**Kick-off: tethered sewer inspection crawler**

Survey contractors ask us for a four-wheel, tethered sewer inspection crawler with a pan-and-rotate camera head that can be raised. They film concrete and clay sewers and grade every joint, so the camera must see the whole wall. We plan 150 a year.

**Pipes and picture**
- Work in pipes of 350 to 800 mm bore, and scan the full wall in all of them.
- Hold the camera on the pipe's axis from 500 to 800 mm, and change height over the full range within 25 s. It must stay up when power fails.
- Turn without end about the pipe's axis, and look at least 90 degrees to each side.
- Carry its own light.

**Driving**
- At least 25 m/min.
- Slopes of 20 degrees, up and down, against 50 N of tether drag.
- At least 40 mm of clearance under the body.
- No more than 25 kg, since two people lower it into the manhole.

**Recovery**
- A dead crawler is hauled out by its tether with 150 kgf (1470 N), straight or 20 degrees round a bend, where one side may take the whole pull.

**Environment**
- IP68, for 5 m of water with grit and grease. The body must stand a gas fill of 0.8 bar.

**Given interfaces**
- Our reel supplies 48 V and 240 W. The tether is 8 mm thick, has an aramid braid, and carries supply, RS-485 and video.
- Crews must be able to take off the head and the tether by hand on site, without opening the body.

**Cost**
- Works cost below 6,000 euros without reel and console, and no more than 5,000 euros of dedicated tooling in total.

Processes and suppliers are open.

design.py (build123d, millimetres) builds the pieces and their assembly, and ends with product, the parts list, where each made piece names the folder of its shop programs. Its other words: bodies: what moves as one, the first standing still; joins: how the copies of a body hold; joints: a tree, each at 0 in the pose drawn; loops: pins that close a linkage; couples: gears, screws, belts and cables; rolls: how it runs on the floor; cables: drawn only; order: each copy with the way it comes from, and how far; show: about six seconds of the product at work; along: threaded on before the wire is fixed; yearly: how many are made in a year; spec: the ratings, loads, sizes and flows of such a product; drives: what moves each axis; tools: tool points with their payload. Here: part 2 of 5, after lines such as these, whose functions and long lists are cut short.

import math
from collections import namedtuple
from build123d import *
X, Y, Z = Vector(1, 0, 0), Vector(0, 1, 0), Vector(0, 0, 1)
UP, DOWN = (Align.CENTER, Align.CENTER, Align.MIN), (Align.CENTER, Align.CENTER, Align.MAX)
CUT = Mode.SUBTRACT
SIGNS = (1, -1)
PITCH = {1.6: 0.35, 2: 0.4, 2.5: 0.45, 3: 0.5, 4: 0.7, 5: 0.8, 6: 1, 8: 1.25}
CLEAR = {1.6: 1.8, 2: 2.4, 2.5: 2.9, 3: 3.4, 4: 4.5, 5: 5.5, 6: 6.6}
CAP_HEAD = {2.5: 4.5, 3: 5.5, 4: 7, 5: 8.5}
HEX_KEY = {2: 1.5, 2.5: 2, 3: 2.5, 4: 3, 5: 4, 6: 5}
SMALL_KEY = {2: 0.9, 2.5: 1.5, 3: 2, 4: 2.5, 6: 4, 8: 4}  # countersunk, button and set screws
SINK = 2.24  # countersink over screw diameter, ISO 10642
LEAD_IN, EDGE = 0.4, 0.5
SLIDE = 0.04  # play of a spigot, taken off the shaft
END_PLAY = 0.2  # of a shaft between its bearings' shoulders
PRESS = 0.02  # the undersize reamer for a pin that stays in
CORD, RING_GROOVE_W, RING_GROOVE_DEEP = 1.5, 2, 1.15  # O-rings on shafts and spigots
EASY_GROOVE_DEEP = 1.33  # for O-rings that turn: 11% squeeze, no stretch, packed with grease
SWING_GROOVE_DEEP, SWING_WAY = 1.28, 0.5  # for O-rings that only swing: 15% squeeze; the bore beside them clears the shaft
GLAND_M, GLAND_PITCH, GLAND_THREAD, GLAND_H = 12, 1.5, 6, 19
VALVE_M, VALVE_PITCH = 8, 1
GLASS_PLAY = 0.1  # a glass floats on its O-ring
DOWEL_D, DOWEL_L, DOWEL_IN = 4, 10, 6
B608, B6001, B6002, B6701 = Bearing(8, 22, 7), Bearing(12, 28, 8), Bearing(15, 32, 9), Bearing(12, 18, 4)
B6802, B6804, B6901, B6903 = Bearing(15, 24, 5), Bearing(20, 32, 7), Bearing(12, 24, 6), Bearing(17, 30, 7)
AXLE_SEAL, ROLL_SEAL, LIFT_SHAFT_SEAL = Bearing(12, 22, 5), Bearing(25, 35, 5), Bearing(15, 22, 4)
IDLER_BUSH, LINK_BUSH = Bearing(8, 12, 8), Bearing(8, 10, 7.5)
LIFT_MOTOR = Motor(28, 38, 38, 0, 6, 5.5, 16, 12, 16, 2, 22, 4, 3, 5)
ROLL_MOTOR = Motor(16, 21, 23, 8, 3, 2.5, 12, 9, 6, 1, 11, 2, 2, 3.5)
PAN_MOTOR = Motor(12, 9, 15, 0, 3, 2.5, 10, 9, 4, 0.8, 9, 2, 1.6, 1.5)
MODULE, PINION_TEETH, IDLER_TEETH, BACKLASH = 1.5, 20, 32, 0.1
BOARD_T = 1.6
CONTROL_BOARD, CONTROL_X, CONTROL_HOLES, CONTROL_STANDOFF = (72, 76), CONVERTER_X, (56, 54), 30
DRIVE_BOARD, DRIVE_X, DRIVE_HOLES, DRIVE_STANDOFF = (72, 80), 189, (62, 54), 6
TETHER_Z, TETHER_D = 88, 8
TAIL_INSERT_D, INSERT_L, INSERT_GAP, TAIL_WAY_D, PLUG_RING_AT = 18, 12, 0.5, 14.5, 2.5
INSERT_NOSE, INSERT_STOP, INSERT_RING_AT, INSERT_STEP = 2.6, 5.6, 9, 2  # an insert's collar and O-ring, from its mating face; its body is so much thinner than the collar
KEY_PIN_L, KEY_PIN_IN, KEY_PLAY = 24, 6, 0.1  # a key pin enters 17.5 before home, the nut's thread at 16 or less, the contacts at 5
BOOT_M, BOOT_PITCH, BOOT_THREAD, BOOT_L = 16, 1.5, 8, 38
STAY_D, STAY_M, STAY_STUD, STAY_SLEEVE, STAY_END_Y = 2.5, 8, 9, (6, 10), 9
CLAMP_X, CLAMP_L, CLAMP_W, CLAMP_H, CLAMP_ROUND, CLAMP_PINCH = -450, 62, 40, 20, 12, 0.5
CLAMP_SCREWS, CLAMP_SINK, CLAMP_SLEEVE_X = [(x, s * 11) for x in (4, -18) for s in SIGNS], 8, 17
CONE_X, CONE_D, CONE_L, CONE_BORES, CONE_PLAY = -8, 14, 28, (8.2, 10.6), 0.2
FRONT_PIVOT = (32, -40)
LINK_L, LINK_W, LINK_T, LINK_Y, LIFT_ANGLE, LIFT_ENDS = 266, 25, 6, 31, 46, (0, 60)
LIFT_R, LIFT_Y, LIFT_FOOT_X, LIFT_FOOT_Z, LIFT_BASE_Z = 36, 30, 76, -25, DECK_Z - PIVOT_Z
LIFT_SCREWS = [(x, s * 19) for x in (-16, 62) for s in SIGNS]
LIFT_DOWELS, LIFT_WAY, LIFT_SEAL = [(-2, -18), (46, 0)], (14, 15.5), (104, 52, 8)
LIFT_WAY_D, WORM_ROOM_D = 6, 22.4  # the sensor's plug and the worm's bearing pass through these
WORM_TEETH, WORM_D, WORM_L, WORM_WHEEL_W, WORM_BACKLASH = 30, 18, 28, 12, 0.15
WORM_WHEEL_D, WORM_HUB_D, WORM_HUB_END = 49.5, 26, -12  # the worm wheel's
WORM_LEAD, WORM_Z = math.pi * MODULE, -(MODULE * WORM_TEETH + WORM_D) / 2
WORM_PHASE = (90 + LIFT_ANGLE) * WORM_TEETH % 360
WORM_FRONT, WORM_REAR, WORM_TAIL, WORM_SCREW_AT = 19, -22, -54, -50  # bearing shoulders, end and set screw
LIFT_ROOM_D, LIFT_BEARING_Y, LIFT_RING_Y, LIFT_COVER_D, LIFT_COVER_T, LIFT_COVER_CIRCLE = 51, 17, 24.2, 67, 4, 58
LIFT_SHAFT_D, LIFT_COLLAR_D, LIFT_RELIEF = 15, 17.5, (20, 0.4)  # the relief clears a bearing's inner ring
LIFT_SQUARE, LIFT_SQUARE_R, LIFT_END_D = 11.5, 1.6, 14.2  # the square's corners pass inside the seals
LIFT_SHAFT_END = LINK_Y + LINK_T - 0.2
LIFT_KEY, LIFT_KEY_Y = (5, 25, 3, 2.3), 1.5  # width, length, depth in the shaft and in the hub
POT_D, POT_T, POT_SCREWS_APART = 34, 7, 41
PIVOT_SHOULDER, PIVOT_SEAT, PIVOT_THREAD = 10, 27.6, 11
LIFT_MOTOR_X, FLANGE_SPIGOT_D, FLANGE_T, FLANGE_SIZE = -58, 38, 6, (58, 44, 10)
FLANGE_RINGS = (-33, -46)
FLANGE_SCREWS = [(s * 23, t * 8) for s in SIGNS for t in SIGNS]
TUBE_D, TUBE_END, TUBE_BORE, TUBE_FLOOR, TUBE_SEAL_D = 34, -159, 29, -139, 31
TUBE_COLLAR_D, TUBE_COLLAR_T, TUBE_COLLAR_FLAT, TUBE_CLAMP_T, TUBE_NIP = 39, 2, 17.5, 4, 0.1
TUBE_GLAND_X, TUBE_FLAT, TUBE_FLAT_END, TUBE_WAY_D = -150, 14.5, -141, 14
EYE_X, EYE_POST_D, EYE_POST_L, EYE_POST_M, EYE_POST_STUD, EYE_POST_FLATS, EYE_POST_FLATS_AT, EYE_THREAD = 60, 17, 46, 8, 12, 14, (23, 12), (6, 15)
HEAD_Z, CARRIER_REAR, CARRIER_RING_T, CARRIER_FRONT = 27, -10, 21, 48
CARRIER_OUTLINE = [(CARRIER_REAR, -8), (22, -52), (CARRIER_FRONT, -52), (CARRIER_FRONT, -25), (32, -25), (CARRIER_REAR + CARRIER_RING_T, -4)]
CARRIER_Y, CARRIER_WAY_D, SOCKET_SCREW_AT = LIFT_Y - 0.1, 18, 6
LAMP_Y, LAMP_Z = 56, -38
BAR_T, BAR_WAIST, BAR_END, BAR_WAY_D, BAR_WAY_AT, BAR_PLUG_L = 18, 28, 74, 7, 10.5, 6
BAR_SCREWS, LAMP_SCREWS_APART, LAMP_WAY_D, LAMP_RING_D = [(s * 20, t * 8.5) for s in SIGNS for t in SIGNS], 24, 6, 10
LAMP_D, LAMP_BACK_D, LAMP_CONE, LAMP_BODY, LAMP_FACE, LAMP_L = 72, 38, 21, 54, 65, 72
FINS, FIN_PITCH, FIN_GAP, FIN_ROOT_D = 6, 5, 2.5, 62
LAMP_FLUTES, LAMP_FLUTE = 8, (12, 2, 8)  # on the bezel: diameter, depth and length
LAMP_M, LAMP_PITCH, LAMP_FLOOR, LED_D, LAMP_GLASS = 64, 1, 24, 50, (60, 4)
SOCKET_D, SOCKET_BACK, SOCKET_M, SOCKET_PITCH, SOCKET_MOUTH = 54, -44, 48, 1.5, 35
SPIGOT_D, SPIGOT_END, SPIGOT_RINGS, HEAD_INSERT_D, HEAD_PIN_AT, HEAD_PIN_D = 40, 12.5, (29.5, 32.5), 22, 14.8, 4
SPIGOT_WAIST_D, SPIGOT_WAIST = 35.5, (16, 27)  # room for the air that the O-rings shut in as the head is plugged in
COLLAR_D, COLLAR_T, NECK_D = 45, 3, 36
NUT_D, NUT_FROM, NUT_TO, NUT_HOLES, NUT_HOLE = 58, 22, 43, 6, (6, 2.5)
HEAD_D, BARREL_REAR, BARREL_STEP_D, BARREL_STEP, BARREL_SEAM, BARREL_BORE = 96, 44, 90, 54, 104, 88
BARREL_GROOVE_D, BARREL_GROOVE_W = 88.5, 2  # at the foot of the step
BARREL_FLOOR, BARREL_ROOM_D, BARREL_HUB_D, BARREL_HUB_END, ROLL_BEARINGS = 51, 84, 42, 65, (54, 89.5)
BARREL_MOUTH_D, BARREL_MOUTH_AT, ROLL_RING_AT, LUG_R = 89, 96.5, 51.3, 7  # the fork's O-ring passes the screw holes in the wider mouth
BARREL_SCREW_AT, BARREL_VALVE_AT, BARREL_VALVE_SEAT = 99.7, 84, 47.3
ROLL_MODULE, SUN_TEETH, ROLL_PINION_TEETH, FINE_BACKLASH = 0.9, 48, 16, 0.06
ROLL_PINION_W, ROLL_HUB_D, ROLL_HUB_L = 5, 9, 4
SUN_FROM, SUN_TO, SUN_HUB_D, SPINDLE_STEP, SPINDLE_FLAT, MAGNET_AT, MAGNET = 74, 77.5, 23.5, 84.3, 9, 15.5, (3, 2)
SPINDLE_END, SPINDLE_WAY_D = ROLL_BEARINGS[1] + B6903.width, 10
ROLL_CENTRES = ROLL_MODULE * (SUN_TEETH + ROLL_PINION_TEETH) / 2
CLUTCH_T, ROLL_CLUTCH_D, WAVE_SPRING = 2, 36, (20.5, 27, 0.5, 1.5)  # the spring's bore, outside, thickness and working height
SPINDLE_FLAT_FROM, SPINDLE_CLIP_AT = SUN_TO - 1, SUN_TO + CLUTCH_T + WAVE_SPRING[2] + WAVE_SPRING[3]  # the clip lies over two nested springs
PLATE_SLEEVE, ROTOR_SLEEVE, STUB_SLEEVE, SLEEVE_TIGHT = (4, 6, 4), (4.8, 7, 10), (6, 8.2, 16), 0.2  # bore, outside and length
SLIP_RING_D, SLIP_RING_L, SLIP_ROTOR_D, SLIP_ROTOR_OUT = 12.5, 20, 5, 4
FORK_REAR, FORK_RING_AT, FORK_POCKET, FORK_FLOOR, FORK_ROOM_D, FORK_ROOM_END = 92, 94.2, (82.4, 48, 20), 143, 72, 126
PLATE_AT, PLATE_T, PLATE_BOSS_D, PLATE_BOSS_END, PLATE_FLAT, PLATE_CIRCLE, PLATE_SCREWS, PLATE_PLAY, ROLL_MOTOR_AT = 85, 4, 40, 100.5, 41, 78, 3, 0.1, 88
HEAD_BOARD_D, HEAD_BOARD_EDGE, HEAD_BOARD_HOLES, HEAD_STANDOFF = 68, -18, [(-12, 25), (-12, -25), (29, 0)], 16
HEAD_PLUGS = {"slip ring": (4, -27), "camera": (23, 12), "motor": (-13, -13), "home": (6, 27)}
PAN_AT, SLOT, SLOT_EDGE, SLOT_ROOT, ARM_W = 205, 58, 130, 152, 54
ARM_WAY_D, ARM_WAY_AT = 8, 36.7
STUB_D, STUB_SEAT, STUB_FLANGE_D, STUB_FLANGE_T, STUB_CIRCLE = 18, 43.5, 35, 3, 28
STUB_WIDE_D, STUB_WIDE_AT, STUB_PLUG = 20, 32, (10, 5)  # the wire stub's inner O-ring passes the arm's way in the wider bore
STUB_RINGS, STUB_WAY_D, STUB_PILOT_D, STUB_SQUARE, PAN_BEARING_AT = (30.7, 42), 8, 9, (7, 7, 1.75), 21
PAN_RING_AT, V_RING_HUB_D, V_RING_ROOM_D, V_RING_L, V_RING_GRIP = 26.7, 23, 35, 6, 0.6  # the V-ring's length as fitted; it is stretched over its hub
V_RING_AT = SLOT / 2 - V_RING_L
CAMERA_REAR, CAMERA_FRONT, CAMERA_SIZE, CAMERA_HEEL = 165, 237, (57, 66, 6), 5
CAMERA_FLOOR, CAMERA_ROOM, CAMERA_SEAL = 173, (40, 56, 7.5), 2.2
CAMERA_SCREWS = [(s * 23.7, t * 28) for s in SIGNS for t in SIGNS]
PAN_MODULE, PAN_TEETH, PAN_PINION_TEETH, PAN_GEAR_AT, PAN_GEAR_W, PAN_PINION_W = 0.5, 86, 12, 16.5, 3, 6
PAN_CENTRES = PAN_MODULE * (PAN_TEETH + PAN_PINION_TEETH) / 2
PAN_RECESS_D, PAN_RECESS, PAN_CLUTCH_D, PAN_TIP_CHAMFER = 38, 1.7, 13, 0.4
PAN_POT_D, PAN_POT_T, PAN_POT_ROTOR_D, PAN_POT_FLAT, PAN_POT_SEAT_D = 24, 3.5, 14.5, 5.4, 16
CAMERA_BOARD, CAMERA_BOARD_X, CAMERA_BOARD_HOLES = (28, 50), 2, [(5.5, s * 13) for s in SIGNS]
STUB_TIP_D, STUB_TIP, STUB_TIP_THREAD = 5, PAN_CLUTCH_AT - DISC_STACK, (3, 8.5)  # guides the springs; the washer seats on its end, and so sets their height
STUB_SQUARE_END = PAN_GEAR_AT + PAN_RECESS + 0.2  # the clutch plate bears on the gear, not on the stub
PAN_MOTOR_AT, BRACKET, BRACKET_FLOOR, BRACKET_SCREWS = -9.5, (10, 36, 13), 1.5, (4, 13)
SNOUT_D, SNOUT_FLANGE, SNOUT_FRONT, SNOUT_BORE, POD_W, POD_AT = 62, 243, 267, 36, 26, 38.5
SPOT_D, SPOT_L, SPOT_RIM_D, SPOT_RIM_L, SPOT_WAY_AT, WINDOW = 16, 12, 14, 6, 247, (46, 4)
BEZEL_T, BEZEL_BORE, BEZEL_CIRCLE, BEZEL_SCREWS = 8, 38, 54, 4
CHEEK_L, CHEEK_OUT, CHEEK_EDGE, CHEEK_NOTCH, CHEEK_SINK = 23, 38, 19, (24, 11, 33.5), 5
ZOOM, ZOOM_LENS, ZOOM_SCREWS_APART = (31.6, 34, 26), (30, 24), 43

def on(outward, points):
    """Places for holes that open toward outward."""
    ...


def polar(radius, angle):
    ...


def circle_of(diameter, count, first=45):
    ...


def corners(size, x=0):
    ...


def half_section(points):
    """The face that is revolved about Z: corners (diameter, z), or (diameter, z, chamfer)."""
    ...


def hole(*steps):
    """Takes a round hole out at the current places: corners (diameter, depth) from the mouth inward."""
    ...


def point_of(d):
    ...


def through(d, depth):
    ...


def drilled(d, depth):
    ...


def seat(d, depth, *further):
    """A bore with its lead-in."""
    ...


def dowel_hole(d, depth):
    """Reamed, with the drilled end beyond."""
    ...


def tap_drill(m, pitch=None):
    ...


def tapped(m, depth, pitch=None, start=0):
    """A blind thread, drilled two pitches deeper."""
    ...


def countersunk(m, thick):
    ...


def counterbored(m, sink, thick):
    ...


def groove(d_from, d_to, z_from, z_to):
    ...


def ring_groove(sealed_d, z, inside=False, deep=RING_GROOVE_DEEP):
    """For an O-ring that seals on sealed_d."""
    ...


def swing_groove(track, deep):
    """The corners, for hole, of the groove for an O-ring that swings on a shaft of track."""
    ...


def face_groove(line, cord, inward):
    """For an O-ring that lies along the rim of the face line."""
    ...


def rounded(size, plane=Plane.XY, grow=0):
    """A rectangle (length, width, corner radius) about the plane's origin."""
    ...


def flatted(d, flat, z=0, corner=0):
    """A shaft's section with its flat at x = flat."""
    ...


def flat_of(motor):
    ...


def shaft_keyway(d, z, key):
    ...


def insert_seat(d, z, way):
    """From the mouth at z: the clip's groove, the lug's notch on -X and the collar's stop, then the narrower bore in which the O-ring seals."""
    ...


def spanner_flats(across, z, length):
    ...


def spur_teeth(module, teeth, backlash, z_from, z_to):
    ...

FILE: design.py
def clamp_half():
    """Split face on z = 0, with the grooves for the tether and the stays, and the pocket for the cone."""
    extrude(rounded((CLAMP_L, CLAMP_W, CLAMP_ROUND + 2)), CLAMP_H, dir=Z)
    fillet(edges().group_by(Axis.Z)[-1], CLAMP_ROUND)
    with Locations((0, 0, -CLAMP_PINCH)):
        Cylinder(TETHER_D / 2, CLAMP_L, rotation=(0, 90, 0), mode=CUT)
    extrude(rounded((CONE_L + CONE_PLAY, CONE_D + CONE_PLAY, 1.6), Plane((CONE_X, 0, 0))), (CONE_D + CONE_PLAY) / 2, dir=Z, mode=CUT)
    for s in SIGNS:
        extrude(rounded((STAY_SLEEVE[1] + 3.6, STAY_SLEEVE[0], 1.6), Plane((CLAMP_SLEEVE_X, s * STAY_END_Y, 0))), STAY_SLEEVE[0] / 2, dir=Z, mode=CUT)
        with Locations((CLAMP_SLEEVE_X, s * STAY_END_Y, 0)):
            Box(CLAMP_L, STAY_D + 0.7, STAY_D + 0.7, align=(Align.MIN, Align.CENTER, Align.CENTER), mode=CUT)


def make_tether_cone():  # the tether's aramid braid is spread in the taper and potted; the narrow end bears on the clamp
    with BuildPart() as cone:
        revolve(half_section([(CONE_BORES[0], 0), (CONE_D, 0, 1), (CONE_D, CONE_L, 1), (CONE_BORES[1], CONE_L), (CONE_BORES[0], 4)]), Axis.Z)
    return cone.part


def make_clamp_top():
    with BuildPart() as half:
        clamp_half()
        with on(Z, [(*p, CLAMP_H) for p in CLAMP_SCREWS]):
            counterbored(4, CLAMP_SINK, CLAMP_H)
    return half.part


def make_clamp_base():
    with BuildPart() as half:
        clamp_half()
        with on(-Z, [(*p, 0) for p in CLAMP_SCREWS]):
            tapped(4, 9.5)
    return half.part


# ================================================================ lift
LIFT_SEAL_PLANE = Plane(((LIFT_FOOT_X - LIFT_R) / 2, 0, LIFT_BASE_Z))


def pivot_holes(pivots, face):
    """For shoulder screws, in both side faces."""
    for s in SIGNS:
        with on(s * Y, [(x, s * face, z) for x, z in pivots]):
            seat(LINK_BUSH.bore + 0.02, face - PIVOT_SEAT)
            tapped(6, face - PIVOT_SEAT + PIVOT_THREAD + 1.5, start=face - PIVOT_SEAT)


def lift_shaft_bore():
    """From a side face to the bearing: the lip seal's seat, the O-ring's groove and the relief."""
    way, bearing, (relief_d, relief) = LIFT_SHAFT_D + SWING_WAY, LIFT_Y - LIFT_BEARING_Y - B6802.width, LIFT_RELIEF
    seat(LIFT_SHAFT_SEAL.outside, LIFT_SHAFT_SEAL.width, (way, LIFT_SHAFT_SEAL.width), *swing_groove(LIFT_SHAFT_D, LIFT_Y - LIFT_RING_Y),
         (way, bearing - relief), (relief_d, bearing - relief), (relief_d, bearing))


def make_lift_housing():
    deep = LIFT_Y + LIFT_BEARING_Y
    with BuildPart() as housing:
        with BuildSketch(Plane.XZ) as side:
            Circle(LIFT_R)
            Polygon((-LIFT_R, 0), (-LIFT_R, LIFT_BASE_Z), (LIFT_FOOT_X, LIFT_BASE_Z), (LIFT_FOOT_X, LIFT_FOOT_Z - 4), (LIFT_FOOT_X - 4, LIFT_FOOT_Z),
                    (LIFT_R, LIFT_FOOT_Z), (LIFT_R, 0), align=None)
            fillet(side.vertices().sort_by_distance((LIFT_R, LIFT_FOOT_Z, 0))[0], 9)
        extrude(amount=LIFT_Y, both=True)
        with on(Y, [(0, LIFT_Y, 0)]):  # worm wheel's room and bearing seat
            seat(LIFT_COVER_D + 0.2, LIFT_COVER_T, (LIFT_ROOM_D + 1.6, LIFT_COVER_T), (LIFT_ROOM_D, LIFT_COVER_T + 0.8), (LIFT_ROOM_D, deep),
                 (B6802.seat + 2 * LEAD_IN, deep), (B6802.seat, deep + LEAD_IN), (B6802.seat, deep + B6802.width))
        with on(-Y, [(0, -LIFT_Y, 0)]):
            lift_shaft_bore()
        with on(Y, [(x, LIFT_Y - LIFT_COVER_T, z) for x, z in circle_of(LIFT_COVER_CIRCLE, 4, 0)]):
            tapped(3, 7)
        step, mouth, floor = LIFT_R + WORM_REAR + 0.5, LIFT_R + WORM_FRONT - 1, LIFT_R + WORM_FRONT + B608.width
        with on(-X, [(-LIFT_R, 0, WORM_Z)]):  # worm bore
            seat(FLANGE_SPIGOT_D, step, (WORM_ROOM_D + 2 * LEAD_IN, step), (WORM_ROOM_D, step + LEAD_IN), (WORM_ROOM_D, mouth), (B608.seat, mouth + (WORM_ROOM_D - B608.seat) / 2), (B608.seat, floor),
                 (18, floor), (18, floor + 1))
        with on(-X, [(-LIFT_R, y, WORM_Z + z) for y, z in FLANGE_SCREWS]):
            tapped(4, 7.5)
        pivot_holes([FRONT_PIVOT], LIFT_Y)
        face_groove(rounded(LIFT_SEAL, LIFT_SEAL_PLANE), 2, Z)
        with on(-Z, [(*p, LIFT_BASE_Z) for p in LIFT_SCREWS]):
            tapped(5, 11.5)
        with on(-Z, [(*p, LIFT_BASE_Z) for p in LIFT_DOWELS]):
            dowel_hole(DOWEL_D + 0.05, 4.5)
        with on(-Z, [(*LIFT_WAY, LIFT_BASE_Z)]):
            through(LIFT_WAY_D, 38)
        with on(Z, [(EYE_X, 0, LIFT_FOOT_Z)]):
            tapped(EYE_POST_M, EYE_POST_STUD + 2)
    return housing.part


def make_lift_cover():
    spigot, flange, floor = LIFT_ROOM_D - SLIDE, LIFT_Y - LIFT_COVER_T, LIFT_BEARING_Y + B6802.width
    with BuildPart() as cover:
        revolve(half_section([(B6802.seat, LIFT_BEARING_Y, LEAD_IN), (spigot, LIFT_BEARING_Y, EDGE), (spigot, flange), (LIFT_COVER_D, flange, 0.3), (LIFT_COVER_D, LIFT_Y, 0.3),
                              (0, LIFT_Y), (0, floor), (B6802.seat, floor)]), Axis.Z)
        with on(Z, [(0, 0, LIFT_Y)]):
            lift_shaft_bore()
        ring_groove(LIFT_ROOM_D, floor)
        with on(Z, [(*p, LIFT_Y) for p in circle_of(LIFT_COVER_CIRCLE, 4, 0)]):
            countersunk(3, LIFT_COVER_T)
        with on(-Z, [(s * POT_SCREWS_APART / 2, 0, LIFT_BEARING_Y) for s in SIGNS]):
            tapped(2.5, 6)
    return cover.part


def make_lift_shaft():  # a cone at each end leads it into the seals, which meet nothing but its plain journals
    end, journal, square = LIFT_SHAFT_END, B6802.free_journal, (LIFT_SQUARE - SLIDE, LIFT_SQUARE - SLIDE, LIFT_SQUARE_R)
    with BuildPart() as shaft:
        revolve(half_section([(0, -end), (LIFT_END_D, -end, EDGE), (LIFT_END_D, -LINK_Y), (journal, -LIFT_Y), (journal, END_PLAY - LIFT_BEARING_Y), (LIFT_COLLAR_D, END_PLAY - LIFT_BEARING_Y),
                              (LIFT_COLLAR_D, WORM_HUB_END), (journal, WORM_HUB_END), (journal, LIFT_Y), (LIFT_END_D, LINK_Y), (LIFT_END_D, end, EDGE), (0, end)]), Axis.Z)
        for s in SIGNS:
            plane = Plane.XY.offset(s * LINK_Y)
            extrude(rounded(square, plane, 5) - rounded(square, plane), LINK_T, dir=s * Z, mode=CUT)
            with on(s * Z, [(0, 0, s * end)]):
                tapped(6, 12)
        shaft_keyway(LIFT_SHAFT_D, LIFT_KEY_Y, LIFT_KEY)
    return shaft.part


WORM_TIP_D, WORM_ROOT_D = WORM_D + 2 * MODULE, WORM_D - 2.5 * MODULE
WORM_ROOT_W = WORM_LEAD / 2 + WORM_BACKLASH - 2.5 * MODULE * math.tan(math.radians(20))


def make_worm():  # hardened and polished; runs in grease
    neck, rear, front = 14, B6002.journal, B608.free_journal
    mouth = WORM_ROOT_W + (WORM_TIP_D + 1 - WORM_ROOT_D) * math.tan(math.radians(20))
    gap = half_section([(WORM_ROOT_D, -WORM_ROOT_W / 2), (WORM_TIP_D + 1, -mouth / 2), (WORM_TIP_D + 1, mouth / 2), (WORM_ROOT_D, WORM_ROOT_W / 2)])
    one_turn = Solid.sweep(gap, Wire([Edge.make_helix(WORM_LEAD, WORM_LEAD, WORM_D / 2)]), is_frenet=True)
    with BuildPart() as worm:
        revolve(half_section([(0, -WORM_L / 2), (WORM_TIP_D, -WORM_L / 2), (WORM_TIP_D, WORM_L / 2), (0, WORM_L / 2)]), Axis.Z)
        for k in range(-4, 4):
            with Locations((0, 0, k * WORM_LEAD)):
                add(one_turn, mode=CUT)
        revolve(half_section([(0, WORM_TAIL), (rear, WORM_TAIL, EDGE), (rear, WORM_REAR), (19, WORM_REAR), (19, WORM_REAR + 1.5), (neck, WORM_REAR + 1.5),
                              (neck, -WORM_L / 2), (0, -WORM_L / 2)]), Axis.Z)
        revolve(half_section([(0, WORM_L / 2), (11, WORM_L / 2), (11, WORM_FRONT - END_PLAY), (front, WORM_FRONT - END_PLAY), (front, WORM_FRONT + B608.width, EDGE), (0, WORM_FRONT + B608.width)]), Axis.Z)
        with on(-Z, [(0, 0, WORM_TAIL)]):
            dowel_hole(LIFT_MOTOR.shaft + 0.02, 13)
        with on(Vector(*polar(1, WORM_PHASE)), [(*polar(rear / 2, WORM_PHASE), WORM_SCREW_AT)]):
            through(4, rear / 2)
    return worm.part


def flange_plate(z, thick):
    extrude(rounded((FLANGE_SIZE[1], FLANGE_SIZE[0], FLANGE_SIZE[2]), Plane.XY.offset(z)), thick, dir=Z)
    with on(Z, [(x, y, z + thick) for y, x in FLANGE_SCREWS]):
        through(CLEAR[4], thick)


def make_motor_flange():
    back, spigot, nose = -LIFT_R - FLANGE_T, FLANGE_SPIGOT_D - SLIDE, TUBE_SEAL_D - SLIDE
    with BuildPart() as flange:
        revolve(half_section([(0, LIFT_MOTOR_X), (nose, LIFT_MOTOR_X, 0.7), (nose, back), (spigot, back), (spigot, WORM_REAR, EDGE), (0, WORM_REAR)]), Axis.Z)
        flange_plate(back, FLANGE_T)
        with on(Z, [(0, 0, WORM_REAR)]):
            seat(B6002.free_seat, B6002.width, (28.4, B6002.width), (28.4, WORM_REAR - back), (LIFT_MOTOR.boss + 0.1, WORM_REAR - back), (LIFT_MOTOR.boss + 0.1, WORM_REAR - LIFT_MOTOR_X))
        ring_groove(FLANGE_SPIGOT_D, FLANGE_RINGS[0])
        ring_groove(TUBE_SEAL_D, FLANGE_RINGS[1])
        with on(Z, [(*p, back) for p in circle_of(LIFT_MOTOR.circle, 4)]):
            through(CLEAR[3], back - LIFT_MOTOR_X)
        with on(X, [(TUBE_SEAL_D / 2, 0, WORM_SCREW_AT)]):  # reaches the worm's set screw
            through(4.2, TUBE_SEAL_D / 2)
    return flange.part


def make_motor_tube():  # slides onto the flange; the flat on its collar keeps the gland to the right
    mouth = -LIFT_R - FLANGE_T
    with BuildPart() as tube:
        revolve(half_section([(0, TUBE_END), (TUBE_D, TUBE_END, 1), (TUBE_D, mouth - TUBE_COLLAR_T), (TUBE_COLLAR_D, mouth - TUBE_COLLAR_T), (TUBE_COLLAR_D, mouth), (0, mouth)]), Axis.Z)
        with on(Z, [(0, 0, mouth)]):
            seat(TUBE_SEAL_D, mouth - LIFT_MOTOR_X + 0.5, (TUBE_BORE, mouth - LIFT_MOTOR_X + 1.5), (TUBE_BORE, mouth - TUBE_FLOOR), (TUBE_WAY_D, mouth - TUBE_FLOOR),
                 (TUBE_WAY_D, mouth - TUBE_END - 4.5), (0, mouth - TUBE_END - 4.5 + point_of(TUBE_WAY_D)))
        with Locations((0, TUBE_FLAT, TUBE_FLAT_END), (0, TUBE_COLLAR_FLAT, mouth)):
            Box(TUBE_D, TUBE_D, TUBE_D, align=(Align.CENTER, Align.MIN, Align.MAX), mode=CUT)
        with on(Y, [(0, TUBE_FLAT, TUBE_GLAND_X)]):
            tapped(GLAND_M, GLAND_THREAD + 2.5, GLAND_PITCH)
    return tube.part


def make_tube_clamp():  # nips the tube's collar under the flange screws
    with BuildPart() as plate:
        flange_plate(0, TUBE_CLAMP_T)
        with on(-Z, [(0, 0, 0)]):
            seat(TUBE_D + 0.1, TUBE_CLAMP_T)
        extrude(flatted(TUBE_COLLAR_D + 0.2, TUBE_COLLAR_FLAT + 0.05, TUBE_CLAMP_T).rotate(Axis.Z, 90), TUBE_COLLAR_T - TUBE_NIP, dir=-Z, mode=CUT)
    return plate.part


def make_eye_post():
    with BuildPart() as post:
        revolve(half_section([(0, -EYE_POST_STUD), (EYE_POST_M, -EYE_POST_STUD, 0.7), (EYE_POST_M, 0), (EYE_POST_D, 0), (EYE_POST_D, EYE_POST_L, EDGE), (0, EYE_POST_L)]), Axis.Z)
        groove(EYE_POST_M - 1.4 * PITCH[EYE_POST_M], EYE_POST_M + 1, -2, 0)
        spanner_flats(EYE_POST_FLATS, *EYE_POST_FLATS_AT)
        with on(Z, [(0, 0, EYE_POST_L)]):
            tapped(*EYE_THREAD)
    return post.part


def link_blank():
    with BuildSketch() as outline:
        with Locations((LINK_L / 2, 0)):
            SlotCenterToCenter(LINK_L, LINK_W)
    extrude(outline.sketch, LINK_T / 2, both=True)
    chamfer(faces().filter_by(Axis.Z).edges(), EDGE)


def bush_bores(places):
    with on(Z, [(x, 0, LINK_T / 2) for x in places]):
        seat(LINK_BUSH.outside, LINK_T)


def make_rear_link():
    with BuildPart() as link:
        link_blank()
        extrude(rounded((LIFT_SQUARE, LIFT_SQUARE, LIFT_SQUARE_R)), LINK_T, both=True, mode=CUT)
        bush_bores([LINK_L])
    return link.part


def make_front_link():
    with BuildPart() as link:
        link_blank()
        bush_bores([0, LINK_L])
    return link.part


# ================================================================ carrier and lamps
def make_carrier():
    ring_front = CARRIER_REAR + CARRIER_RING_T
    with BuildPart() as carrier:
        with BuildSketch(Plane.XZ) as side:
            Polygon(*CARRIER_OUTLINE, (ring_front, HEAD_Z), (CARRIER_REAR, HEAD_Z), align=None)
            fillet([side.vertices().sort_by_distance((*CARRIER_OUTLINE[k], 0))[0] for k in (0, 1, 4, 5)], 9)
        extrude(amount=CARRIER_Y, both=True)
        with BuildSketch(Plane.YZ.offset(CARRIER_REAR)):
            with Locations((0, HEAD_Z)):
                Circle(CARRIER_Y)
                Rectangle(2 * CARRIER_Y, CARRIER_Y, align=(Align.CENTER, Align.MAX), mode=CUT)
        extrude(amount=CARRIER_RING_T)
        with on(-X, [(CARRIER_REAR, 0, HEAD_Z)]):
            seat(SOCKET_M, CARRIER_RING_T)
        pivot_holes([(0, 0), FRONT_PIVOT], CARRIER_Y)
        for s in SIGNS:
            with on(s * Y, [(CARRIER_REAR + SOCKET_SCREW_AT, s * CARRIER_Y, HEAD_Z)]):
                countersunk(4, CARRIER_Y - SOCKET_M / 2 + 1)
        with on(X, [(CARRIER_FRONT, 0, LAMP_Z)]):
            through(CARRIER_WAY_D, CARRIER_FRONT - CARRIER_REAR)
        with on(X, [(CARRIER_FRONT, y, LAMP_Z + z) for y, z in BAR_SCREWS]):
            tapped(4, 8.5)
    return carrier.part


def lamp_ring_line(y):
    return Face(Wire.make_circle((LAMP_RING_D + CORD) / 2, Plane((0, y, BAR_T))))


def make_lamp_bar():
    with BuildPart() as bar:
        with BuildSketch() as outline:
            Rectangle(BAR_WAIST, 2 * LAMP_Y)
            with Locations(*[(0, s * LAMP_Y) for s in SIGNS]):
                Circle(LAMP_BACK_D / 2)
            fillet(outline.vertices().filter_by(lambda v: abs(v.Y) < LAMP_Y - 1), 9)
            Rectangle(2 * LAMP_BACK_D, 2 * BAR_END, mode=Mode.INTERSECT)
        extrude(amount=BAR_T)
        with on(Y, [(0, BAR_END, BAR_WAY_AT)]):
            through(BAR_WAY_D, 2 * BAR_END)
        for s in SIGNS:
            face_groove(lamp_ring_line(s * LAMP_Y), CORD, -Z)
            with on(s * Y, [(0, s * BAR_END, BAR_WAY_AT)]):
                through(VALVE_M, BAR_PLUG_L + 1.5)
        with on(Z, [(0, s * LAMP_Y, BAR_T) for s in SIGNS]):
            drilled(LAMP_WAY_D, BAR_T - BAR_WAY_AT)
        with on(-Z, [(0, 0, 0)]):
            tapped(GLAND_M, GLAND_THREAD + 1, GLAND_PITCH)
        with on(Z, [(z, y, BAR_T) for y, z in BAR_SCREWS] + [(t * LAMP_SCREWS_APART / 2, s * LAMP_Y, BAR_T) for s in SIGNS for t in SIGNS]):
            through(CLEAR[4], BAR_T)
    return bar.part


def make_lamp_housing():
    ring, room = LED_D + 5.4, LED_D + 0.2
    with BuildPart() as lamp:
        revolve(half_section([(LAMP_WAY_D, 0), (LAMP_BACK_D, 0), (LAMP_D - 12, LAMP_CONE / 2), (LAMP_D, LAMP_CONE), (LAMP_D, LAMP_BODY, EDGE), (LAMP_M, LAMP_BODY),
                              (LAMP_M, LAMP_FACE, 0.7), (ring, LAMP_FACE), (ring, LAMP_FACE - 1.5), (room, LAMP_FACE - 1.5), (room, LAMP_FLOOR), (LAMP_WAY_D, LAMP_FLOOR)]), Axis.Z)
        for k in range(FINS):
            groove(FIN_ROOT_D, LAMP_D + 1, LAMP_CONE + 2 + k * FIN_PITCH, LAMP_CONE + 2 + k * FIN_PITCH + FIN_GAP)
        groove(LAMP_M - 1.6, LAMP_M + 1, LAMP_BODY, LAMP_BODY + 2.5)
        with on(-Z, [(s * LAMP_SCREWS_APART / 2, 0, 0) for s in SIGNS]):
            tapped(4, 8.5)
    return lamp.part


def make_lamp_bezel():
    start, glass = LAMP_BODY + 0.5, LAMP_FACE + GLASS_PLAY + LAMP_GLASS[1]
    with BuildPart() as bezel:
        revolve(half_section([(LAMP_M, start, 0.3), (LAMP_D, start, EDGE), (LAMP_D, LAMP_L, 2), (LED_D + 2, LAMP_L, 1.5), (LED_D + 2, glass), (LAMP_GLASS[0] + 0.3, glass),
                              (LAMP_GLASS[0] + 0.3, LAMP_FACE + 1.5), (LAMP_M, LAMP_FACE + 1.5)]), Axis.Z)
        groove(LAMP_M - 1, LAMP_M + 0.4, LAMP_FACE - 1, LAMP_FACE + 1.5)
        with Locations(*[(*p, LAMP_L) for p in circle_of(LAMP_D + LAMP_FLUTE[0] - 2 * LAMP_FLUTE[1], LAMP_FLUTES, 0)]):  # for a hook spanner
            Cylinder(LAMP_FLUTE[0] / 2, LAMP_FLUTE[2], align=DOWN, mode=CUT)
    return bezel.part


# ================================================================ head; Z runs forward along its axis, X along the pan axis
def make_head_socket():
    floor, way, barrel = SPIGOT_END - INSERT_GAP, HEAD_INSERT_D - INSERT_STEP, SOCKET_M - SLIDE
    with BuildPart() as socket:
        revolve(half_section([(BOOT_M, SOCKET_BACK), (SOCKET_D, SOCKET_BACK, 6), (SOCKET_D, 0), (barrel, 0), (barrel, SOCKET_MOUTH, 1), (SPIGOT_D, SOCKET_MOUTH, 0.8), (SPIGOT_D, floor),
                              (way, floor), (way, SOCKET_BACK + 9), (BOOT_M, SOCKET_BACK + 9)]), Axis.Z)
        groove(SOCKET_M - 2.2, SOCKET_M + 1, CARRIER_RING_T, CARRIER_RING_T + 3)
        insert_seat(HEAD_INSERT_D, floor, -1)
        with on(Z, [(HEAD_PIN_AT, 0, floor)]):  # for the key
            dowel_hole(HEAD_PIN_D - PRESS, KEY_PIN_IN)
        for s in SIGNS:
            with on(s * Y, [(0, s * SOCKET_M / 2, SOCKET_SCREW_AT)]):
                tapped(4, 5.5)
    return socket.part


def make_head_nut():
    lip = SOCKET_MOUTH + COLLAR_T
    with BuildPart() as nut:
        revolve(half_section([(SOCKET_M, NUT_FROM, 0.3), (NUT_D, NUT_FROM, 1), (NUT_D, NUT_TO, 1.5), (NECK_D + 0.4, NUT_TO, LEAD_IN), (NECK_D + 0.4, lip, LEAD_IN), (SOCKET_M, lip)]), Axis.Z)
        groove(SOCKET_M - 1, SOCKET_M + 0.5, lip - 3.5, lip)
        for x, y in circle_of(NUT_D, NUT_HOLES, 0):  # for a pin spanner
            with on(Vector(x, y), [(x, y, (NUT_FROM + NUT_TO) / 2)]):
                through(*NUT_HOLE)
    return nut.part

def make_spindle():
    spigot, lip, neck, first = SPIGOT_D - SLIDE, SOCKET_MOUTH + COLLAR_T, BARREL_REAR - 0.5, ROLL_BEARINGS[0]
    rear, front, room, floor = B6804.free_journal, B6903.free_journal, HEAD_INSERT_D - INSERT_STEP, SPINDLE_END - SLIP_RING_L
    with BuildPart() as spindle:
        revolve(half_section([(room, SPIGOT_END), (spigot, SPIGOT_END, 0.8), (spigot, SOCKET_MOUTH), (COLLAR_D, SOCKET_MOUTH, 0.3), (COLLAR_D, lip, 0.3), (NECK_D, lip),
                              (NECK_D, neck, EDGE), (ROLL_SEAL.bore, neck), (ROLL_SEAL.bore, first, 0.8), (rear, first), (rear, SPINDLE_STEP, EDGE), (front, SPINDLE_STEP), (front, SPINDLE_END, EDGE),
                              (SLIP_RING_D, SPINDLE_END, 0.3), (SLIP_RING_D, floor), (SPINDLE_WAY_D, floor), (SPINDLE_WAY_D, neck - 2), (room, neck - 2)]), Axis.Z)
        for z in SPIGOT_RINGS:
            ring_groove(SPIGOT_D, z)
        groove(SPIGOT_WAIST_D, SPIGOT_D + 1, *SPIGOT_WAIST)
        groove(19, B6804.bore + 1, SPINDLE_CLIP_AT - 0.1, SPINDLE_CLIP_AT + 1.2)  # DIN 471 20 x 1.2
        with Locations((SPINDLE_FLAT, 0, SPINDLE_FLAT_FROM)):  # keeps the clutch plate from turning
            Box(B6804.bore, B6804.bore, B6804.bore, align=(Align.MIN, Align.CENTER, Align.MIN), mode=CUT)
        insert_seat(HEAD_INSERT_D, SPIGOT_END, 1)
        with on(-Z, [(HEAD_PIN_AT, 0, SPIGOT_END)]):  # takes the socket's key pin
            dowel_hole(HEAD_PIN_D + KEY_PLAY, KEY_PIN_L - KEY_PIN_IN)
    return spindle.part


def make_barrel():
    first, clip, way = ROLL_BEARINGS[0], ROLL_BEARINGS[0] + B6804.width, ROLL_SEAL.bore + 0.4
    seal = BARREL_REAR + ROLL_SEAL.width + 0.3
    with BuildPart() as barrel:
        revolve(half_section([(0, BARREL_REAR), (BARREL_STEP_D, BARREL_REAR, 1.5), (BARREL_STEP_D, BARREL_STEP), (HEAD_D, BARREL_STEP, 1.5), (HEAD_D, BARREL_SEAM, 0.3),
                              (BARREL_MOUTH_D, BARREL_SEAM, 0.6), (BARREL_MOUTH_D, BARREL_MOUTH_AT + 1), (BARREL_BORE, BARREL_MOUTH_AT - 0.5), (BARREL_BORE, PLATE_AT), (0, PLATE_AT)]), Axis.Z)
        groove(BARREL_GROOVE_D, BARREL_STEP_D + 1, BARREL_STEP - BARREL_GROOVE_W, BARREL_STEP)
        with BuildSketch(Plane.XY.offset(BARREL_FLOOR)) as room:  # with lugs for the motor plate
            Circle(BARREL_ROOM_D / 2)
            with PolarLocations(BARREL_ROOM_D / 2, PLATE_SCREWS):
                Circle(LUG_R, mode=CUT)
            fillet(room.vertices().filter_by(lambda v: math.hypot(v.X, v.Y) > BARREL_ROOM_D / 2 - 0.01), 6.2)
        extrude(amount=PLATE_AT - BARREL_FLOOR, mode=CUT)
        with Locations((0, 0, BARREL_FLOOR)):
            Cylinder(BARREL_HUB_D / 2, BARREL_HUB_END - BARREL_FLOOR, align=UP)
        revolve(half_section([(0, BARREL_REAR), (ROLL_SEAL.outside + 2 * EDGE, BARREL_REAR), (ROLL_SEAL.outside, BARREL_REAR + EDGE), (ROLL_SEAL.outside, seal), (way, seal), (way, first - 0.5),
                              (28, first - 0.5), (28, first), (B6804.seat, first), (B6804.seat, BARREL_HUB_END - LEAD_IN), (B6804.seat + 2 * LEAD_IN, BARREL_HUB_END), (0, BARREL_HUB_END)]),
                Axis.Z, mode=CUT)
        ring_groove(ROLL_SEAL.bore, ROLL_RING_AT, inside=True, deep=EASY_GROOVE_DEEP)
        groove(B6804.outside - 1, 33.7, clip, clip + 1.3)  # DIN 472 32 x 1.2
        with on(Z, [(*p, PLATE_AT) for p in circle_of(PLATE_CIRCLE, PLATE_SCREWS, 0)]):
            tapped(3, 7)
        for x, y in circle_of(HEAD_D, 4):
            with on(Vector(x, y), [(x, y, BARREL_SCREW_AT)]):
                countersunk(3, (HEAD_D - BARREL_BORE) / 2 + 1)
        with on(Y, [(0, HEAD_D / 2, BARREL_VALVE_AT)]):
            hole((14, 0), (14, HEAD_D / 2 - BARREL_VALVE_SEAT), (VALVE_M, HEAD_D / 2 - BARREL_VALVE_SEAT), (VALVE_M, 7))
    return barrel.part


def make_sun_gear():
    back = ROLL_BEARINGS[0] + B6804.width
    with BuildPart() as gear:
        revolve(half_section([(0, back), (SUN_HUB_D, back), (SUN_HUB_D, SUN_FROM), (0, SUN_FROM)]), Axis.Z)
        spur_teeth(ROLL_MODULE, SUN_TEETH, FINE_BACKLASH, SUN_FROM, SUN_TO)
        with on(-Z, [(0, 0, back)]):
            seat(B6804.bore + 0.03, SUN_TO - back)
    return gear.part


def make_roll_clutch_plate():  # presses the sun gear, which slips at 1.1 N m when the head is knocked or held; the home magnet keeps its place
    with BuildPart() as plate:
        Cylinder(ROLL_CLUTCH_D / 2, CLUTCH_T, align=(Align.CENTER, Align.CENTER, Align.MIN))
        extrude(flatted(B6804.bore + 0.1, SPINDLE_FLAT + 0.06, corner=1.6), CLUTCH_T, dir=Z, mode=CUT)
        with on(Z, [(0, MAGNET_AT, CLUTCH_T)]):
            through(MAGNET[0] + 0.1, CLUTCH_T)
    return plate.part


def make_roll_pinion():
    end, bore = ROLL_PINION_W + ROLL_HUB_L, ROLL_MOTOR.shaft + 0.02
    with BuildPart() as pinion:
        spur_teeth(ROLL_MODULE, ROLL_PINION_TEETH, FINE_BACKLASH, 0, ROLL_PINION_W)
        revolve(half_section([(0, ROLL_PINION_W), (ROLL_HUB_D, ROLL_PINION_W), (ROLL_HUB_D, end, 0.2), (0, end)]), Axis.Z)
        with on(Z, [(0, 0, end)]):
            hole((3.6, 0), (bore, 0.3), (bore, end))
        with on(X, [(ROLL_HUB_D / 2, 0, end - ROLL_HUB_L / 2)]):
            through(2, ROLL_HUB_D / 2)
    return pinion.part


def pan_pinion_bore():
    return flatted(PAN_MOTOR.shaft + SLIDE, flat_of(PAN_MOTOR) + SLIDE / 2)


def make_pan_pinion():
    with BuildPart() as pinion:
        spur_teeth(PAN_MODULE, PAN_PINION_TEETH, FINE_BACKLASH, 0, PAN_PINION_W)
        extrude(pan_pinion_bore(), PAN_PINION_W, dir=Z, mode=CUT)
    return pinion.part


def make_motor_plate():  # centred in the barrel's bore, it carries the front bearing
    top, deep, clip = PLATE_AT + PLATE_T, PLATE_BOSS_END - ROLL_BEARINGS[1], ROLL_BEARINGS[1] + B6903.width
    with BuildPart() as plate:
        extrude(flatted(BARREL_BORE - PLATE_PLAY, PLATE_FLAT, PLATE_AT).rotate(Axis.Z, 90), PLATE_T, dir=Z)  # the flat clears the valve
        with Locations((0, 0, top)):
            Cylinder(PLATE_BOSS_D / 2, PLATE_BOSS_END - top, align=UP)
        with on(Z, [(0, 0, PLATE_BOSS_END)]):
            seat(B6903.seat, deep, (26, deep), (26, PLATE_BOSS_END - PLATE_AT))
        groove(B6903.outside - 1, 31.4, clip, clip + 1.3)  # DIN 472 30 x 1.2
        with on(Z, [(*p, top) for p in circle_of(PLATE_CIRCLE, PLATE_SCREWS, 0)]):
            countersunk(3, PLATE_T)
        with on(Z, [(-ROLL_CENTRES, 0, top)]):
            hole((ROLL_MOTOR.d + 0.5, 0), (ROLL_MOTOR.d + 0.5, top - ROLL_MOTOR_AT), (ROLL_MOTOR.boss + 0.1, top - ROLL_MOTOR_AT), (ROLL_MOTOR.boss + 0.1, PLATE_T))
        with on(Z, [(-ROLL_CENTRES, s * ROLL_MOTOR.circle / 2, top) for s in SIGNS]):
            through(CLEAR[2], PLATE_T)
        with on(Z, [(*HEAD_PLUGS["home"], top)]):
            through(PLATE_SLEEVE[1] - SLEEVE_TIGHT, PLATE_T)
        with on(Z, [(*p, top) for p in HEAD_BOARD_HOLES]):
            through(2.5, PLATE_T)
    return plate.part


def make_fork():
    spigot, mouth, tip = BARREL_BORE - SLIDE, BARREL_MOUTH_D - SLIDE, PAN_AT + ARM_W / 2
    edge = math.sqrt(HEAD_D**2 - SLOT**2) / 2
    with BuildPart() as fork:
        revolve(half_section([(0, FORK_REAR), (spigot, FORK_REAR, EDGE), (spigot, BARREL_MOUTH_AT + 0.5), (mouth, BARREL_MOUTH_AT + 1), (mouth, BARREL_SEAM),
                              (HEAD_D, BARREL_SEAM, 0.3), (HEAD_D, tip), (0, tip)]), Axis.Z)
        with BuildSketch(Plane.YZ) as plan:
            half = [(HEAD_D, FORK_REAR), (HEAD_D, BARREL_SEAM + 1), (HEAD_D / 2 + 0.2, BARREL_SEAM + 1), (edge, SLOT_EDGE), (ARM_W / 2, SLOT_ROOT), (ARM_W / 2, PAN_AT)]
            Polygon(*half, *[(-y, z) for y, z in half[::-1]], align=None)
            fillet(plan.vertices().filter_by(lambda v: abs(v.Y - SLOT_ROOT) < 1), 14)
            with Locations((0, PAN_AT)):
                Circle(ARM_W / 2)
        extrude(amount=HEAD_D, both=True, mode=Mode.INTERSECT)
        extrude(rounded((SLOT, 2 * tip, 9), Plane((0, 0, SLOT_ROOT - 4 + tip), X, Y)), HEAD_D, both=True, mode=CUT)
        ring_groove(BARREL_BORE, FORK_RING_AT)
        extrude(rounded(FORK_POCKET, Plane.XY.offset(FORK_REAR)), FORK_FLOOR - FORK_REAR, dir=Z, mode=CUT)
        with on(-Z, [(0, 0, FORK_REAR)]):
            through(FORK_ROOM_D, FORK_ROOM_END - FORK_REAR)
        deep, step = HEAD_D / 2 - STUB_SEAT, HEAD_D / 2 - STUB_WIDE_AT
        for s, d, further in ((1, STUB_WIDE_D, [(STUB_WIDE_D, step - (STUB_WIDE_D - STUB_D) / 2), (STUB_D, step)]), (-1, STUB_D, [])):
            with on(s * X, [(s * HEAD_D / 2, 0, PAN_AT)]):
                hole((STUB_FLANGE_D + 0.2, 0), (STUB_FLANGE_D + 0.2, deep), (d + 2 * LEAD_IN, deep), (d, deep + LEAD_IN), *further, (STUB_D, HEAD_D / 2))
            with on(s * X, [(s * STUB_SEAT, y, PAN_AT + z) for y, z in circle_of(STUB_CIRCLE, 4)]):
                tapped(2.5, 6)
        with on(-Z, [(ARM_WAY_AT, 0, FORK_FLOOR)]):
            through(ARM_WAY_D, PAN_AT - FORK_FLOOR - 6)
        for x, y in circle_of(BARREL_MOUTH_D, 4):
            with on(Vector(x, y), [(x, y, BARREL_SCREW_AT)]):
                tapped(3, 5.4)
    return fork.part


def pan_stub(end):
    """Z runs outward along the pan axis, from the head's axis; the journal begins at end. The camera's O-ring runs on the body, behind its lead-in."""
    body, shoulder, top = STUB_D - SLIDE, PAN_BEARING_AT + B6701.width + END_PLAY / 2, STUB_SEAT + STUB_FLANGE_T
    revolve(half_section([(0, end), (B6701.free_journal, end, LEAD_IN), (B6701.free_journal, shoulder), (13.8, shoulder), (13.8, shoulder + 0.2), (body, shoulder + 0.2, 0.6), (body, STUB_SEAT),
                          (STUB_FLANGE_D, STUB_SEAT), (STUB_FLANGE_D, top, 0.3), (0, top)]), Axis.Z)
    ring_groove(STUB_D, STUB_RINGS[0])
    with on(Z, [(*p, top) for p in circle_of(STUB_CIRCLE, 4)]):
        countersunk(2.5, STUB_FLANGE_T)


def make_wire_stub():  # bored through, so that the lead's plugs are drawn round the corner before the end is closed
    end, top, wide = CAMERA_ROOM[0] / 2 - PAN_POT_T, STUB_SEAT + STUB_FLANGE_T, STUB_WIDE_D - SLIDE
    with BuildPart() as stub:
        pan_stub(end)
        revolve(half_section([(0, STUB_WIDE_AT + 0.2), (STUB_D - SLIDE, STUB_WIDE_AT + 0.2), (wide, STUB_WIDE_AT + 1.2), (wide, STUB_SEAT), (0, STUB_SEAT)]), Axis.Z)
        ring_groove(STUB_WIDE_D, STUB_RINGS[1])
        with on(Z, [(0, 0, top)]):
            hole((STUB_PLUG[0], 0), (STUB_PLUG[0], STUB_PLUG[1] + 0.5), (tap_drill(STUB_PLUG[0], 1), STUB_PLUG[1] + 0.5), (tap_drill(STUB_PLUG[0], 1), STUB_PLUG[1] + 2.5),
                 (STUB_WAY_D, STUB_PLUG[1] + 2.7), (STUB_WAY_D, top - end))
        with on(-X, [(-wide / 2, 0, ARM_WAY_AT)]):
            through(STUB_WAY_D, wide / 2)
        with Locations((PAN_POT_FLAT, 0, end + PAN_POT_T + 0.3)):  # turns the angle sensor
            Box(STUB_D, STUB_D, 2 * PAN_POT_T, align=(Align.MIN, Align.CENTER, Align.MAX), mode=CUT)
    return stub.part


def make_gear_stub():
    shoulder, pilot = PAN_GEAR_AT + PAN_GEAR_W, STUB_PILOT_D - SLIDE
    with BuildPart() as stub:
        pan_stub(shoulder)
        revolve(half_section([(0, STUB_SQUARE_END), (pilot, STUB_SQUARE_END), (pilot, shoulder), (0, shoulder)]), Axis.Z)
        extrude(rounded(STUB_SQUARE, Plane.XY.offset(PAN_GEAR_AT), -SLIDE / 2), STUB_SQUARE_END - PAN_GEAR_AT, dir=Z)
        revolve(half_section([(0, STUB_TIP), (STUB_TIP_D, STUB_TIP, 0.15), (STUB_TIP_D, PAN_GEAR_AT), (0, PAN_GEAR_AT)]), Axis.Z)
        with on(-Z, [(0, 0, STUB_TIP)]):
            tapped(*STUB_TIP_THREAD)
    return stub.part


def make_pan_gear():  # its tips are chamfered toward the corners of the camera's room
    tip = PAN_MODULE * (PAN_TEETH + 2)
    with BuildPart() as gear:
        spur_teeth(PAN_MODULE, PAN_TEETH, FINE_BACKLASH, 0, PAN_GEAR_W)
        revolve(half_section([(tip - 2 * PAN_TIP_CHAMFER, PAN_GEAR_W), (tip + 1, PAN_GEAR_W), (tip + 1, PAN_GEAR_W - PAN_TIP_CHAMFER - 0.5)]), Axis.Z, mode=CUT)
        with on(-Z, [(0, 0, 0)]):
            seat(PAN_RECESS_D, PAN_RECESS, (STUB_PILOT_D, PAN_RECESS), (STUB_PILOT_D, PAN_GEAR_W))
    return gear.part


def make_pan_clutch_plate():  # presses the pan gear, which slips at 1.1 N m, before the motor stalls
    with BuildPart() as plate:
        with BuildSketch():
            Circle(PAN_CLUTCH_D / 2)
            RectangleRounded(*STUB_SQUARE, mode=CUT)
        extrude(amount=CLUTCH_T)
    return plate.part


def camera_seal_line():
    return rounded(CAMERA_ROOM, Plane.XY.offset(CAMERA_FRONT), CAMERA_SEAL)


def make_camera_housing():
    top, way = CAMERA_SIZE[0] / 2, STUB_D + SWING_WAY
    bearing, trench = top - PAN_BEARING_AT - B6701.width, V_RING_AT - top
    with BuildPart() as housing:
        extrude(rounded(CAMERA_SIZE, Plane.XY.offset(CAMERA_REAR)), CAMERA_FRONT - CAMERA_REAR, dir=Z)
        with BuildSketch(Plane.YZ):  # heels that clear the fork's root
            with Locations(*[(s * CAMERA_SIZE[1] / 2, CAMERA_REAR) for s in SIGNS]):
                RegularPolygon(CAMERA_HEEL, 4)
        extrude(amount=top, both=True, mode=CUT)
        extrude(rounded(CAMERA_ROOM, Plane.XY.offset(CAMERA_FLOOR)), CAMERA_FRONT - CAMERA_FLOOR, dir=Z, mode=CUT)
        face_groove(camera_seal_line(), CORD, -Z)
        for s in SIGNS:
            with on(s * X, [(s * top, 0, PAN_AT)]):  # O-ring groove and bearing seat, and round them the V-ring's room
                hole((way + 2 * LEAD_IN, 0), (way, LEAD_IN), *swing_groove(STUB_D, top - PAN_RING_AT), (way, bearing - (way - B6701.seat) / 2), (B6701.seat, bearing),
                     (B6701.seat, top - PAN_BEARING_AT), (PAN_POT_SEAT_D, top - PAN_BEARING_AT), (PAN_POT_SEAT_D, top - CAMERA_ROOM[0] / 2))
                add(Solid.revolve(half_section([(V_RING_HUB_D - 2 * LEAD_IN, 0), (V_RING_ROOM_D, 0), (V_RING_ROOM_D, trench), (V_RING_HUB_D, trench), (V_RING_HUB_D, -LEAD_IN)]), 360, Axis.Z),
                    mode=CUT)
        with on(Z, [(*p, CAMERA_FRONT) for p in CAMERA_SCREWS]):
            tapped(3, 7)
        with on(Z, [(PAN_MOTOR_AT + BRACKET_SCREWS[0], s * BRACKET_SCREWS[1], CAMERA_FLOOR) for s in SIGNS] + [(*p, CAMERA_FLOOR) for p in CAMERA_BOARD_HOLES]):
            tapped(2.5, 5)
    return housing.part


def make_pan_bracket():  # the motor's face lies on x = 0
    high, wide, long = BRACKET
    axis = PAN_AT - PAN_CENTRES - CAMERA_FLOOR
    with BuildPart() as bracket:
        with Locations((-BRACKET_FLOOR, 0, 0)):
            Box(high, wide, long, align=(Align.MIN, Align.CENTER, Align.MIN))
        extrude(rounded((2 * high, PAN_MOTOR.d + 4, 2), Plane((high, 0, 0))), long, dir=Z, mode=CUT)
        with on(X, [(0, 0, axis)]):
            through(PAN_MOTOR.boss + 0.1, BRACKET_FLOOR)
        with on(X, [(0, s * PAN_MOTOR.circle / 2, axis) for s in SIGNS]):
            through(CLEAR[1.6], BRACKET_FLOOR)
        with on(Z, [(BRACKET_SCREWS[0], s * BRACKET_SCREWS[1], long) for s in SIGNS]):
            through(CLEAR[2.5], long)
    return bracket.part


def window_seal_line():
    return Face(Wire.make_circle((WINDOW[0] - 5.5) / 2, Plane.XY.offset(SNOUT_FRONT - WINDOW[1] - GLASS_PLAY)))


def make_camera_snout():
    with BuildPart() as snout:
        with BuildSketch(Plane.XY.offset(CAMERA_FRONT)) as front:
            RectangleRounded(HEAD_D, POD_W, 9)
            Circle(SNOUT_D / 2)
            fillet(front.vertices().filter_by(lambda v: abs(math.hypot(v.X, v.Y) - SNOUT_D / 2) < 0.01 and abs(v.Y) > 1), 4.5)
        extrude(amount=SNOUT_FRONT - CAMERA_FRONT)
        with BuildSketch(Plane.XY.offset(CAMERA_FRONT)) as flange:
            RectangleRounded(*CAMERA_SIZE)
            Rectangle(HEAD_D - 18, POD_W)
            fillet(flange.vertices().filter_by(lambda v: abs(v.X) < SNOUT_D / 2 and abs(v.Y) < POD_W), 4.5)
        extrude(amount=SNOUT_FLANGE - CAMERA_FRONT)
        with on(Z, [(0, 0, SNOUT_FRONT)]):
            seat(WINDOW[0] + 0.3, WINDOW[1] + GLASS_PLAY, (SNOUT_BORE, WINDOW[1] + GLASS_PLAY), (SNOUT_BORE, SNOUT_FRONT - CAMERA_FRONT))
        face_groove(window_seal_line(), CORD, -Z)
        with on(Z, [(s * POD_AT, 0, SNOUT_FRONT) for s in SIGNS]):
            seat(SPOT_D + 0.1, SPOT_L, (5, SPOT_L), (5, SNOUT_FRONT - SPOT_WAY_AT + 1), (0, SNOUT_FRONT - SPOT_WAY_AT + 1 + point_of(5)))
        for s in SIGNS:  # ways for the spots' wires, plugged outside
            with on(s * X, [(s * HEAD_D / 2, 0, SPOT_WAY_AT)]):
                hole((4, 0), (4, 5), (tap_drill(4), 5), (tap_drill(4), (HEAD_D - SNOUT_BORE) / 2 + 1))
        with on(Z, [(*p, SNOUT_FLANGE) for p in CAMERA_SCREWS]):
            through(CLEAR[3], SNOUT_FLANGE - CAMERA_FRONT)
        with on(Z, [(*p, SNOUT_FRONT) for p in circle_of(BEZEL_CIRCLE, BEZEL_SCREWS)]):
            tapped(2.5, 5)
        with on(-Z, [(0, s * ZOOM_SCREWS_APART / 2, CAMERA_FRONT) for s in SIGNS]):
            tapped(2.5, 6)
    return snout.part


def make_lens_bezel():
    with BuildPart() as bezel:
        revolve(half_section([(BEZEL_BORE, 0), (SNOUT_D, 0, 0.3), (SNOUT_D, BEZEL_T, 0.4), (BEZEL_BORE + 10, BEZEL_T), (BEZEL_BORE, 1.5)]), Axis.Z)
        with on(Z, [(*p, BEZEL_T) for p in circle_of(BEZEL_CIRCLE, BEZEL_SCREWS)]):
            countersunk(2.5, BEZEL_T)
    return bezel.part


def make_cheek():
    x, (notch_w, notch_l, notch_y) = CAMERA_SIZE[0] / 2, CHEEK_NOTCH
    with BuildPart() as cheek:
        with BuildSketch() as outline:
            with BuildLine():
                Polyline((x, CHEEK_OUT - 7), (x, CHEEK_EDGE), (-x, CHEEK_EDGE), (-x, CHEEK_OUT - 7))
                ThreePointArc((-x, CHEEK_OUT - 7), (0, CHEEK_OUT), (x, CHEEK_OUT - 7))
            make_face()
            fillet(outline.vertices().group_by(Axis.Y)[-1], 4)
            Circle(SNOUT_D / 2 + 0.2, mode=CUT)
        extrude(amount=CHEEK_L)
        extrude(rounded((notch_w, 20, 3.5), Plane((0, notch_y + 10, 0))), notch_l, dir=Z, mode=CUT)
        with on(Z, [(*p, CHEEK_L) for p in CAMERA_SCREWS if p[1] > 0]):
            counterbored(3, CHEEK_SINK, CHEEK_L)
    return cheek.part


# ================================================================ circuit boards
def make_drive_board():
    with BuildPart() as board:
        extrude(rounded((*DRIVE_BOARD, 3)), BOARD_T, dir=Z)
        with on(Z, [(*p, BOARD_T) for p in corners(DRIVE_HOLES)]):
            through(3.2, BOARD_T)
    return board.part


def make_control_board():
    with BuildPart() as board:
        extrude(rounded((*CONTROL_BOARD, 10)), BOARD_T, dir=Z)
        with on(Z, [(*p, BOARD_T) for p in corners(CONTROL_HOLES)]):
            through(3.2, BOARD_T)
    return board.part


def make_head_board():  # its hole holds the sleeve that turns the slip ring; the wires enter by the slot
    with BuildPart() as board:
        with BuildSketch() as outline:
            Circle(HEAD_BOARD_D / 2)
            with Locations((HEAD_BOARD_EDGE, 0)):
                Rectangle(HEAD_BOARD_D, HEAD_BOARD_D, align=(Align.MAX, Align.CENTER), mode=CUT)
            fillet(outline.vertices().group_by(Axis.X)[0], 3)
            Rectangle(HEAD_BOARD_D, 3, align=(Align.MAX, Align.CENTER), mode=CUT)
            Circle((ROTOR_SLEEVE[1] - SLEEVE_TIGHT) / 2, mode=CUT)
        extrude(amount=BOARD_T)
        with on(Z, [(*p, BOARD_T) for p in HEAD_BOARD_HOLES]):
            through(2.7, BOARD_T)
    return board.part


def make_camera_board():
    with BuildPart() as board:
        extrude(rounded((*CAMERA_BOARD, 4), Plane((CAMERA_BOARD_X, 0, 0))), BOARD_T, dir=Z)
        with on(Z, [(*p, BOARD_T) for p in CAMERA_BOARD_HOLES]):
            through(2.7, BOARD_T)
    return board.part


# ================================================================ bought parts: fasteners, bearings and seals
STANDOFF_STUD = {2.5: 4, 3: 6}


def hexagon(across, z, height, mode=Mode.ADD):
    with BuildSketch(Plane.XY.offset(z)) as section:
        RegularPolygon(across / 2, 6, major_radius=False)
    extrude(section.sketch, height, mode=mode)


def shank(m, length):
    return [(0, -length), (m, -length, 0.11 * m)]


def make_cap_screw(m, length):
    with BuildPart() as screw:
        revolve(half_section([*shank(m, length), (m, 0), (CAP_HEAD[m], 0), (CAP_HEAD[m], m, 0.09 * m), (0, m)]), Axis.Z)
        hexagon(HEX_KEY[m], m, -0.55 * m, CUT)
    return screw.part


def make_countersunk_screw(m, length):
    with BuildPart() as screw:
        revolve(half_section([*shank(m, length), (m, -(SINK - 1) * m / 2), (SINK * m, 0), (0, 0)]), Axis.Z)
        hexagon(SMALL_KEY[m], 0, -0.44 * m, CUT)
    return screw.part


def make_button_screw(m, length):
    with BuildPart() as screw:
        revolve(half_section([*shank(m, length), (m, 0), (1.75 * m, 0), (1.75 * m, 0.55 * m), (0, 0.55 * m)]), Axis.Z)
        fillet(screw.edges().group_by(Axis.Z)[-1], 0.47 * m)
        hexagon(SMALL_KEY[m], 0.55 * m, -0.35 * m, CUT)
    return screw.part
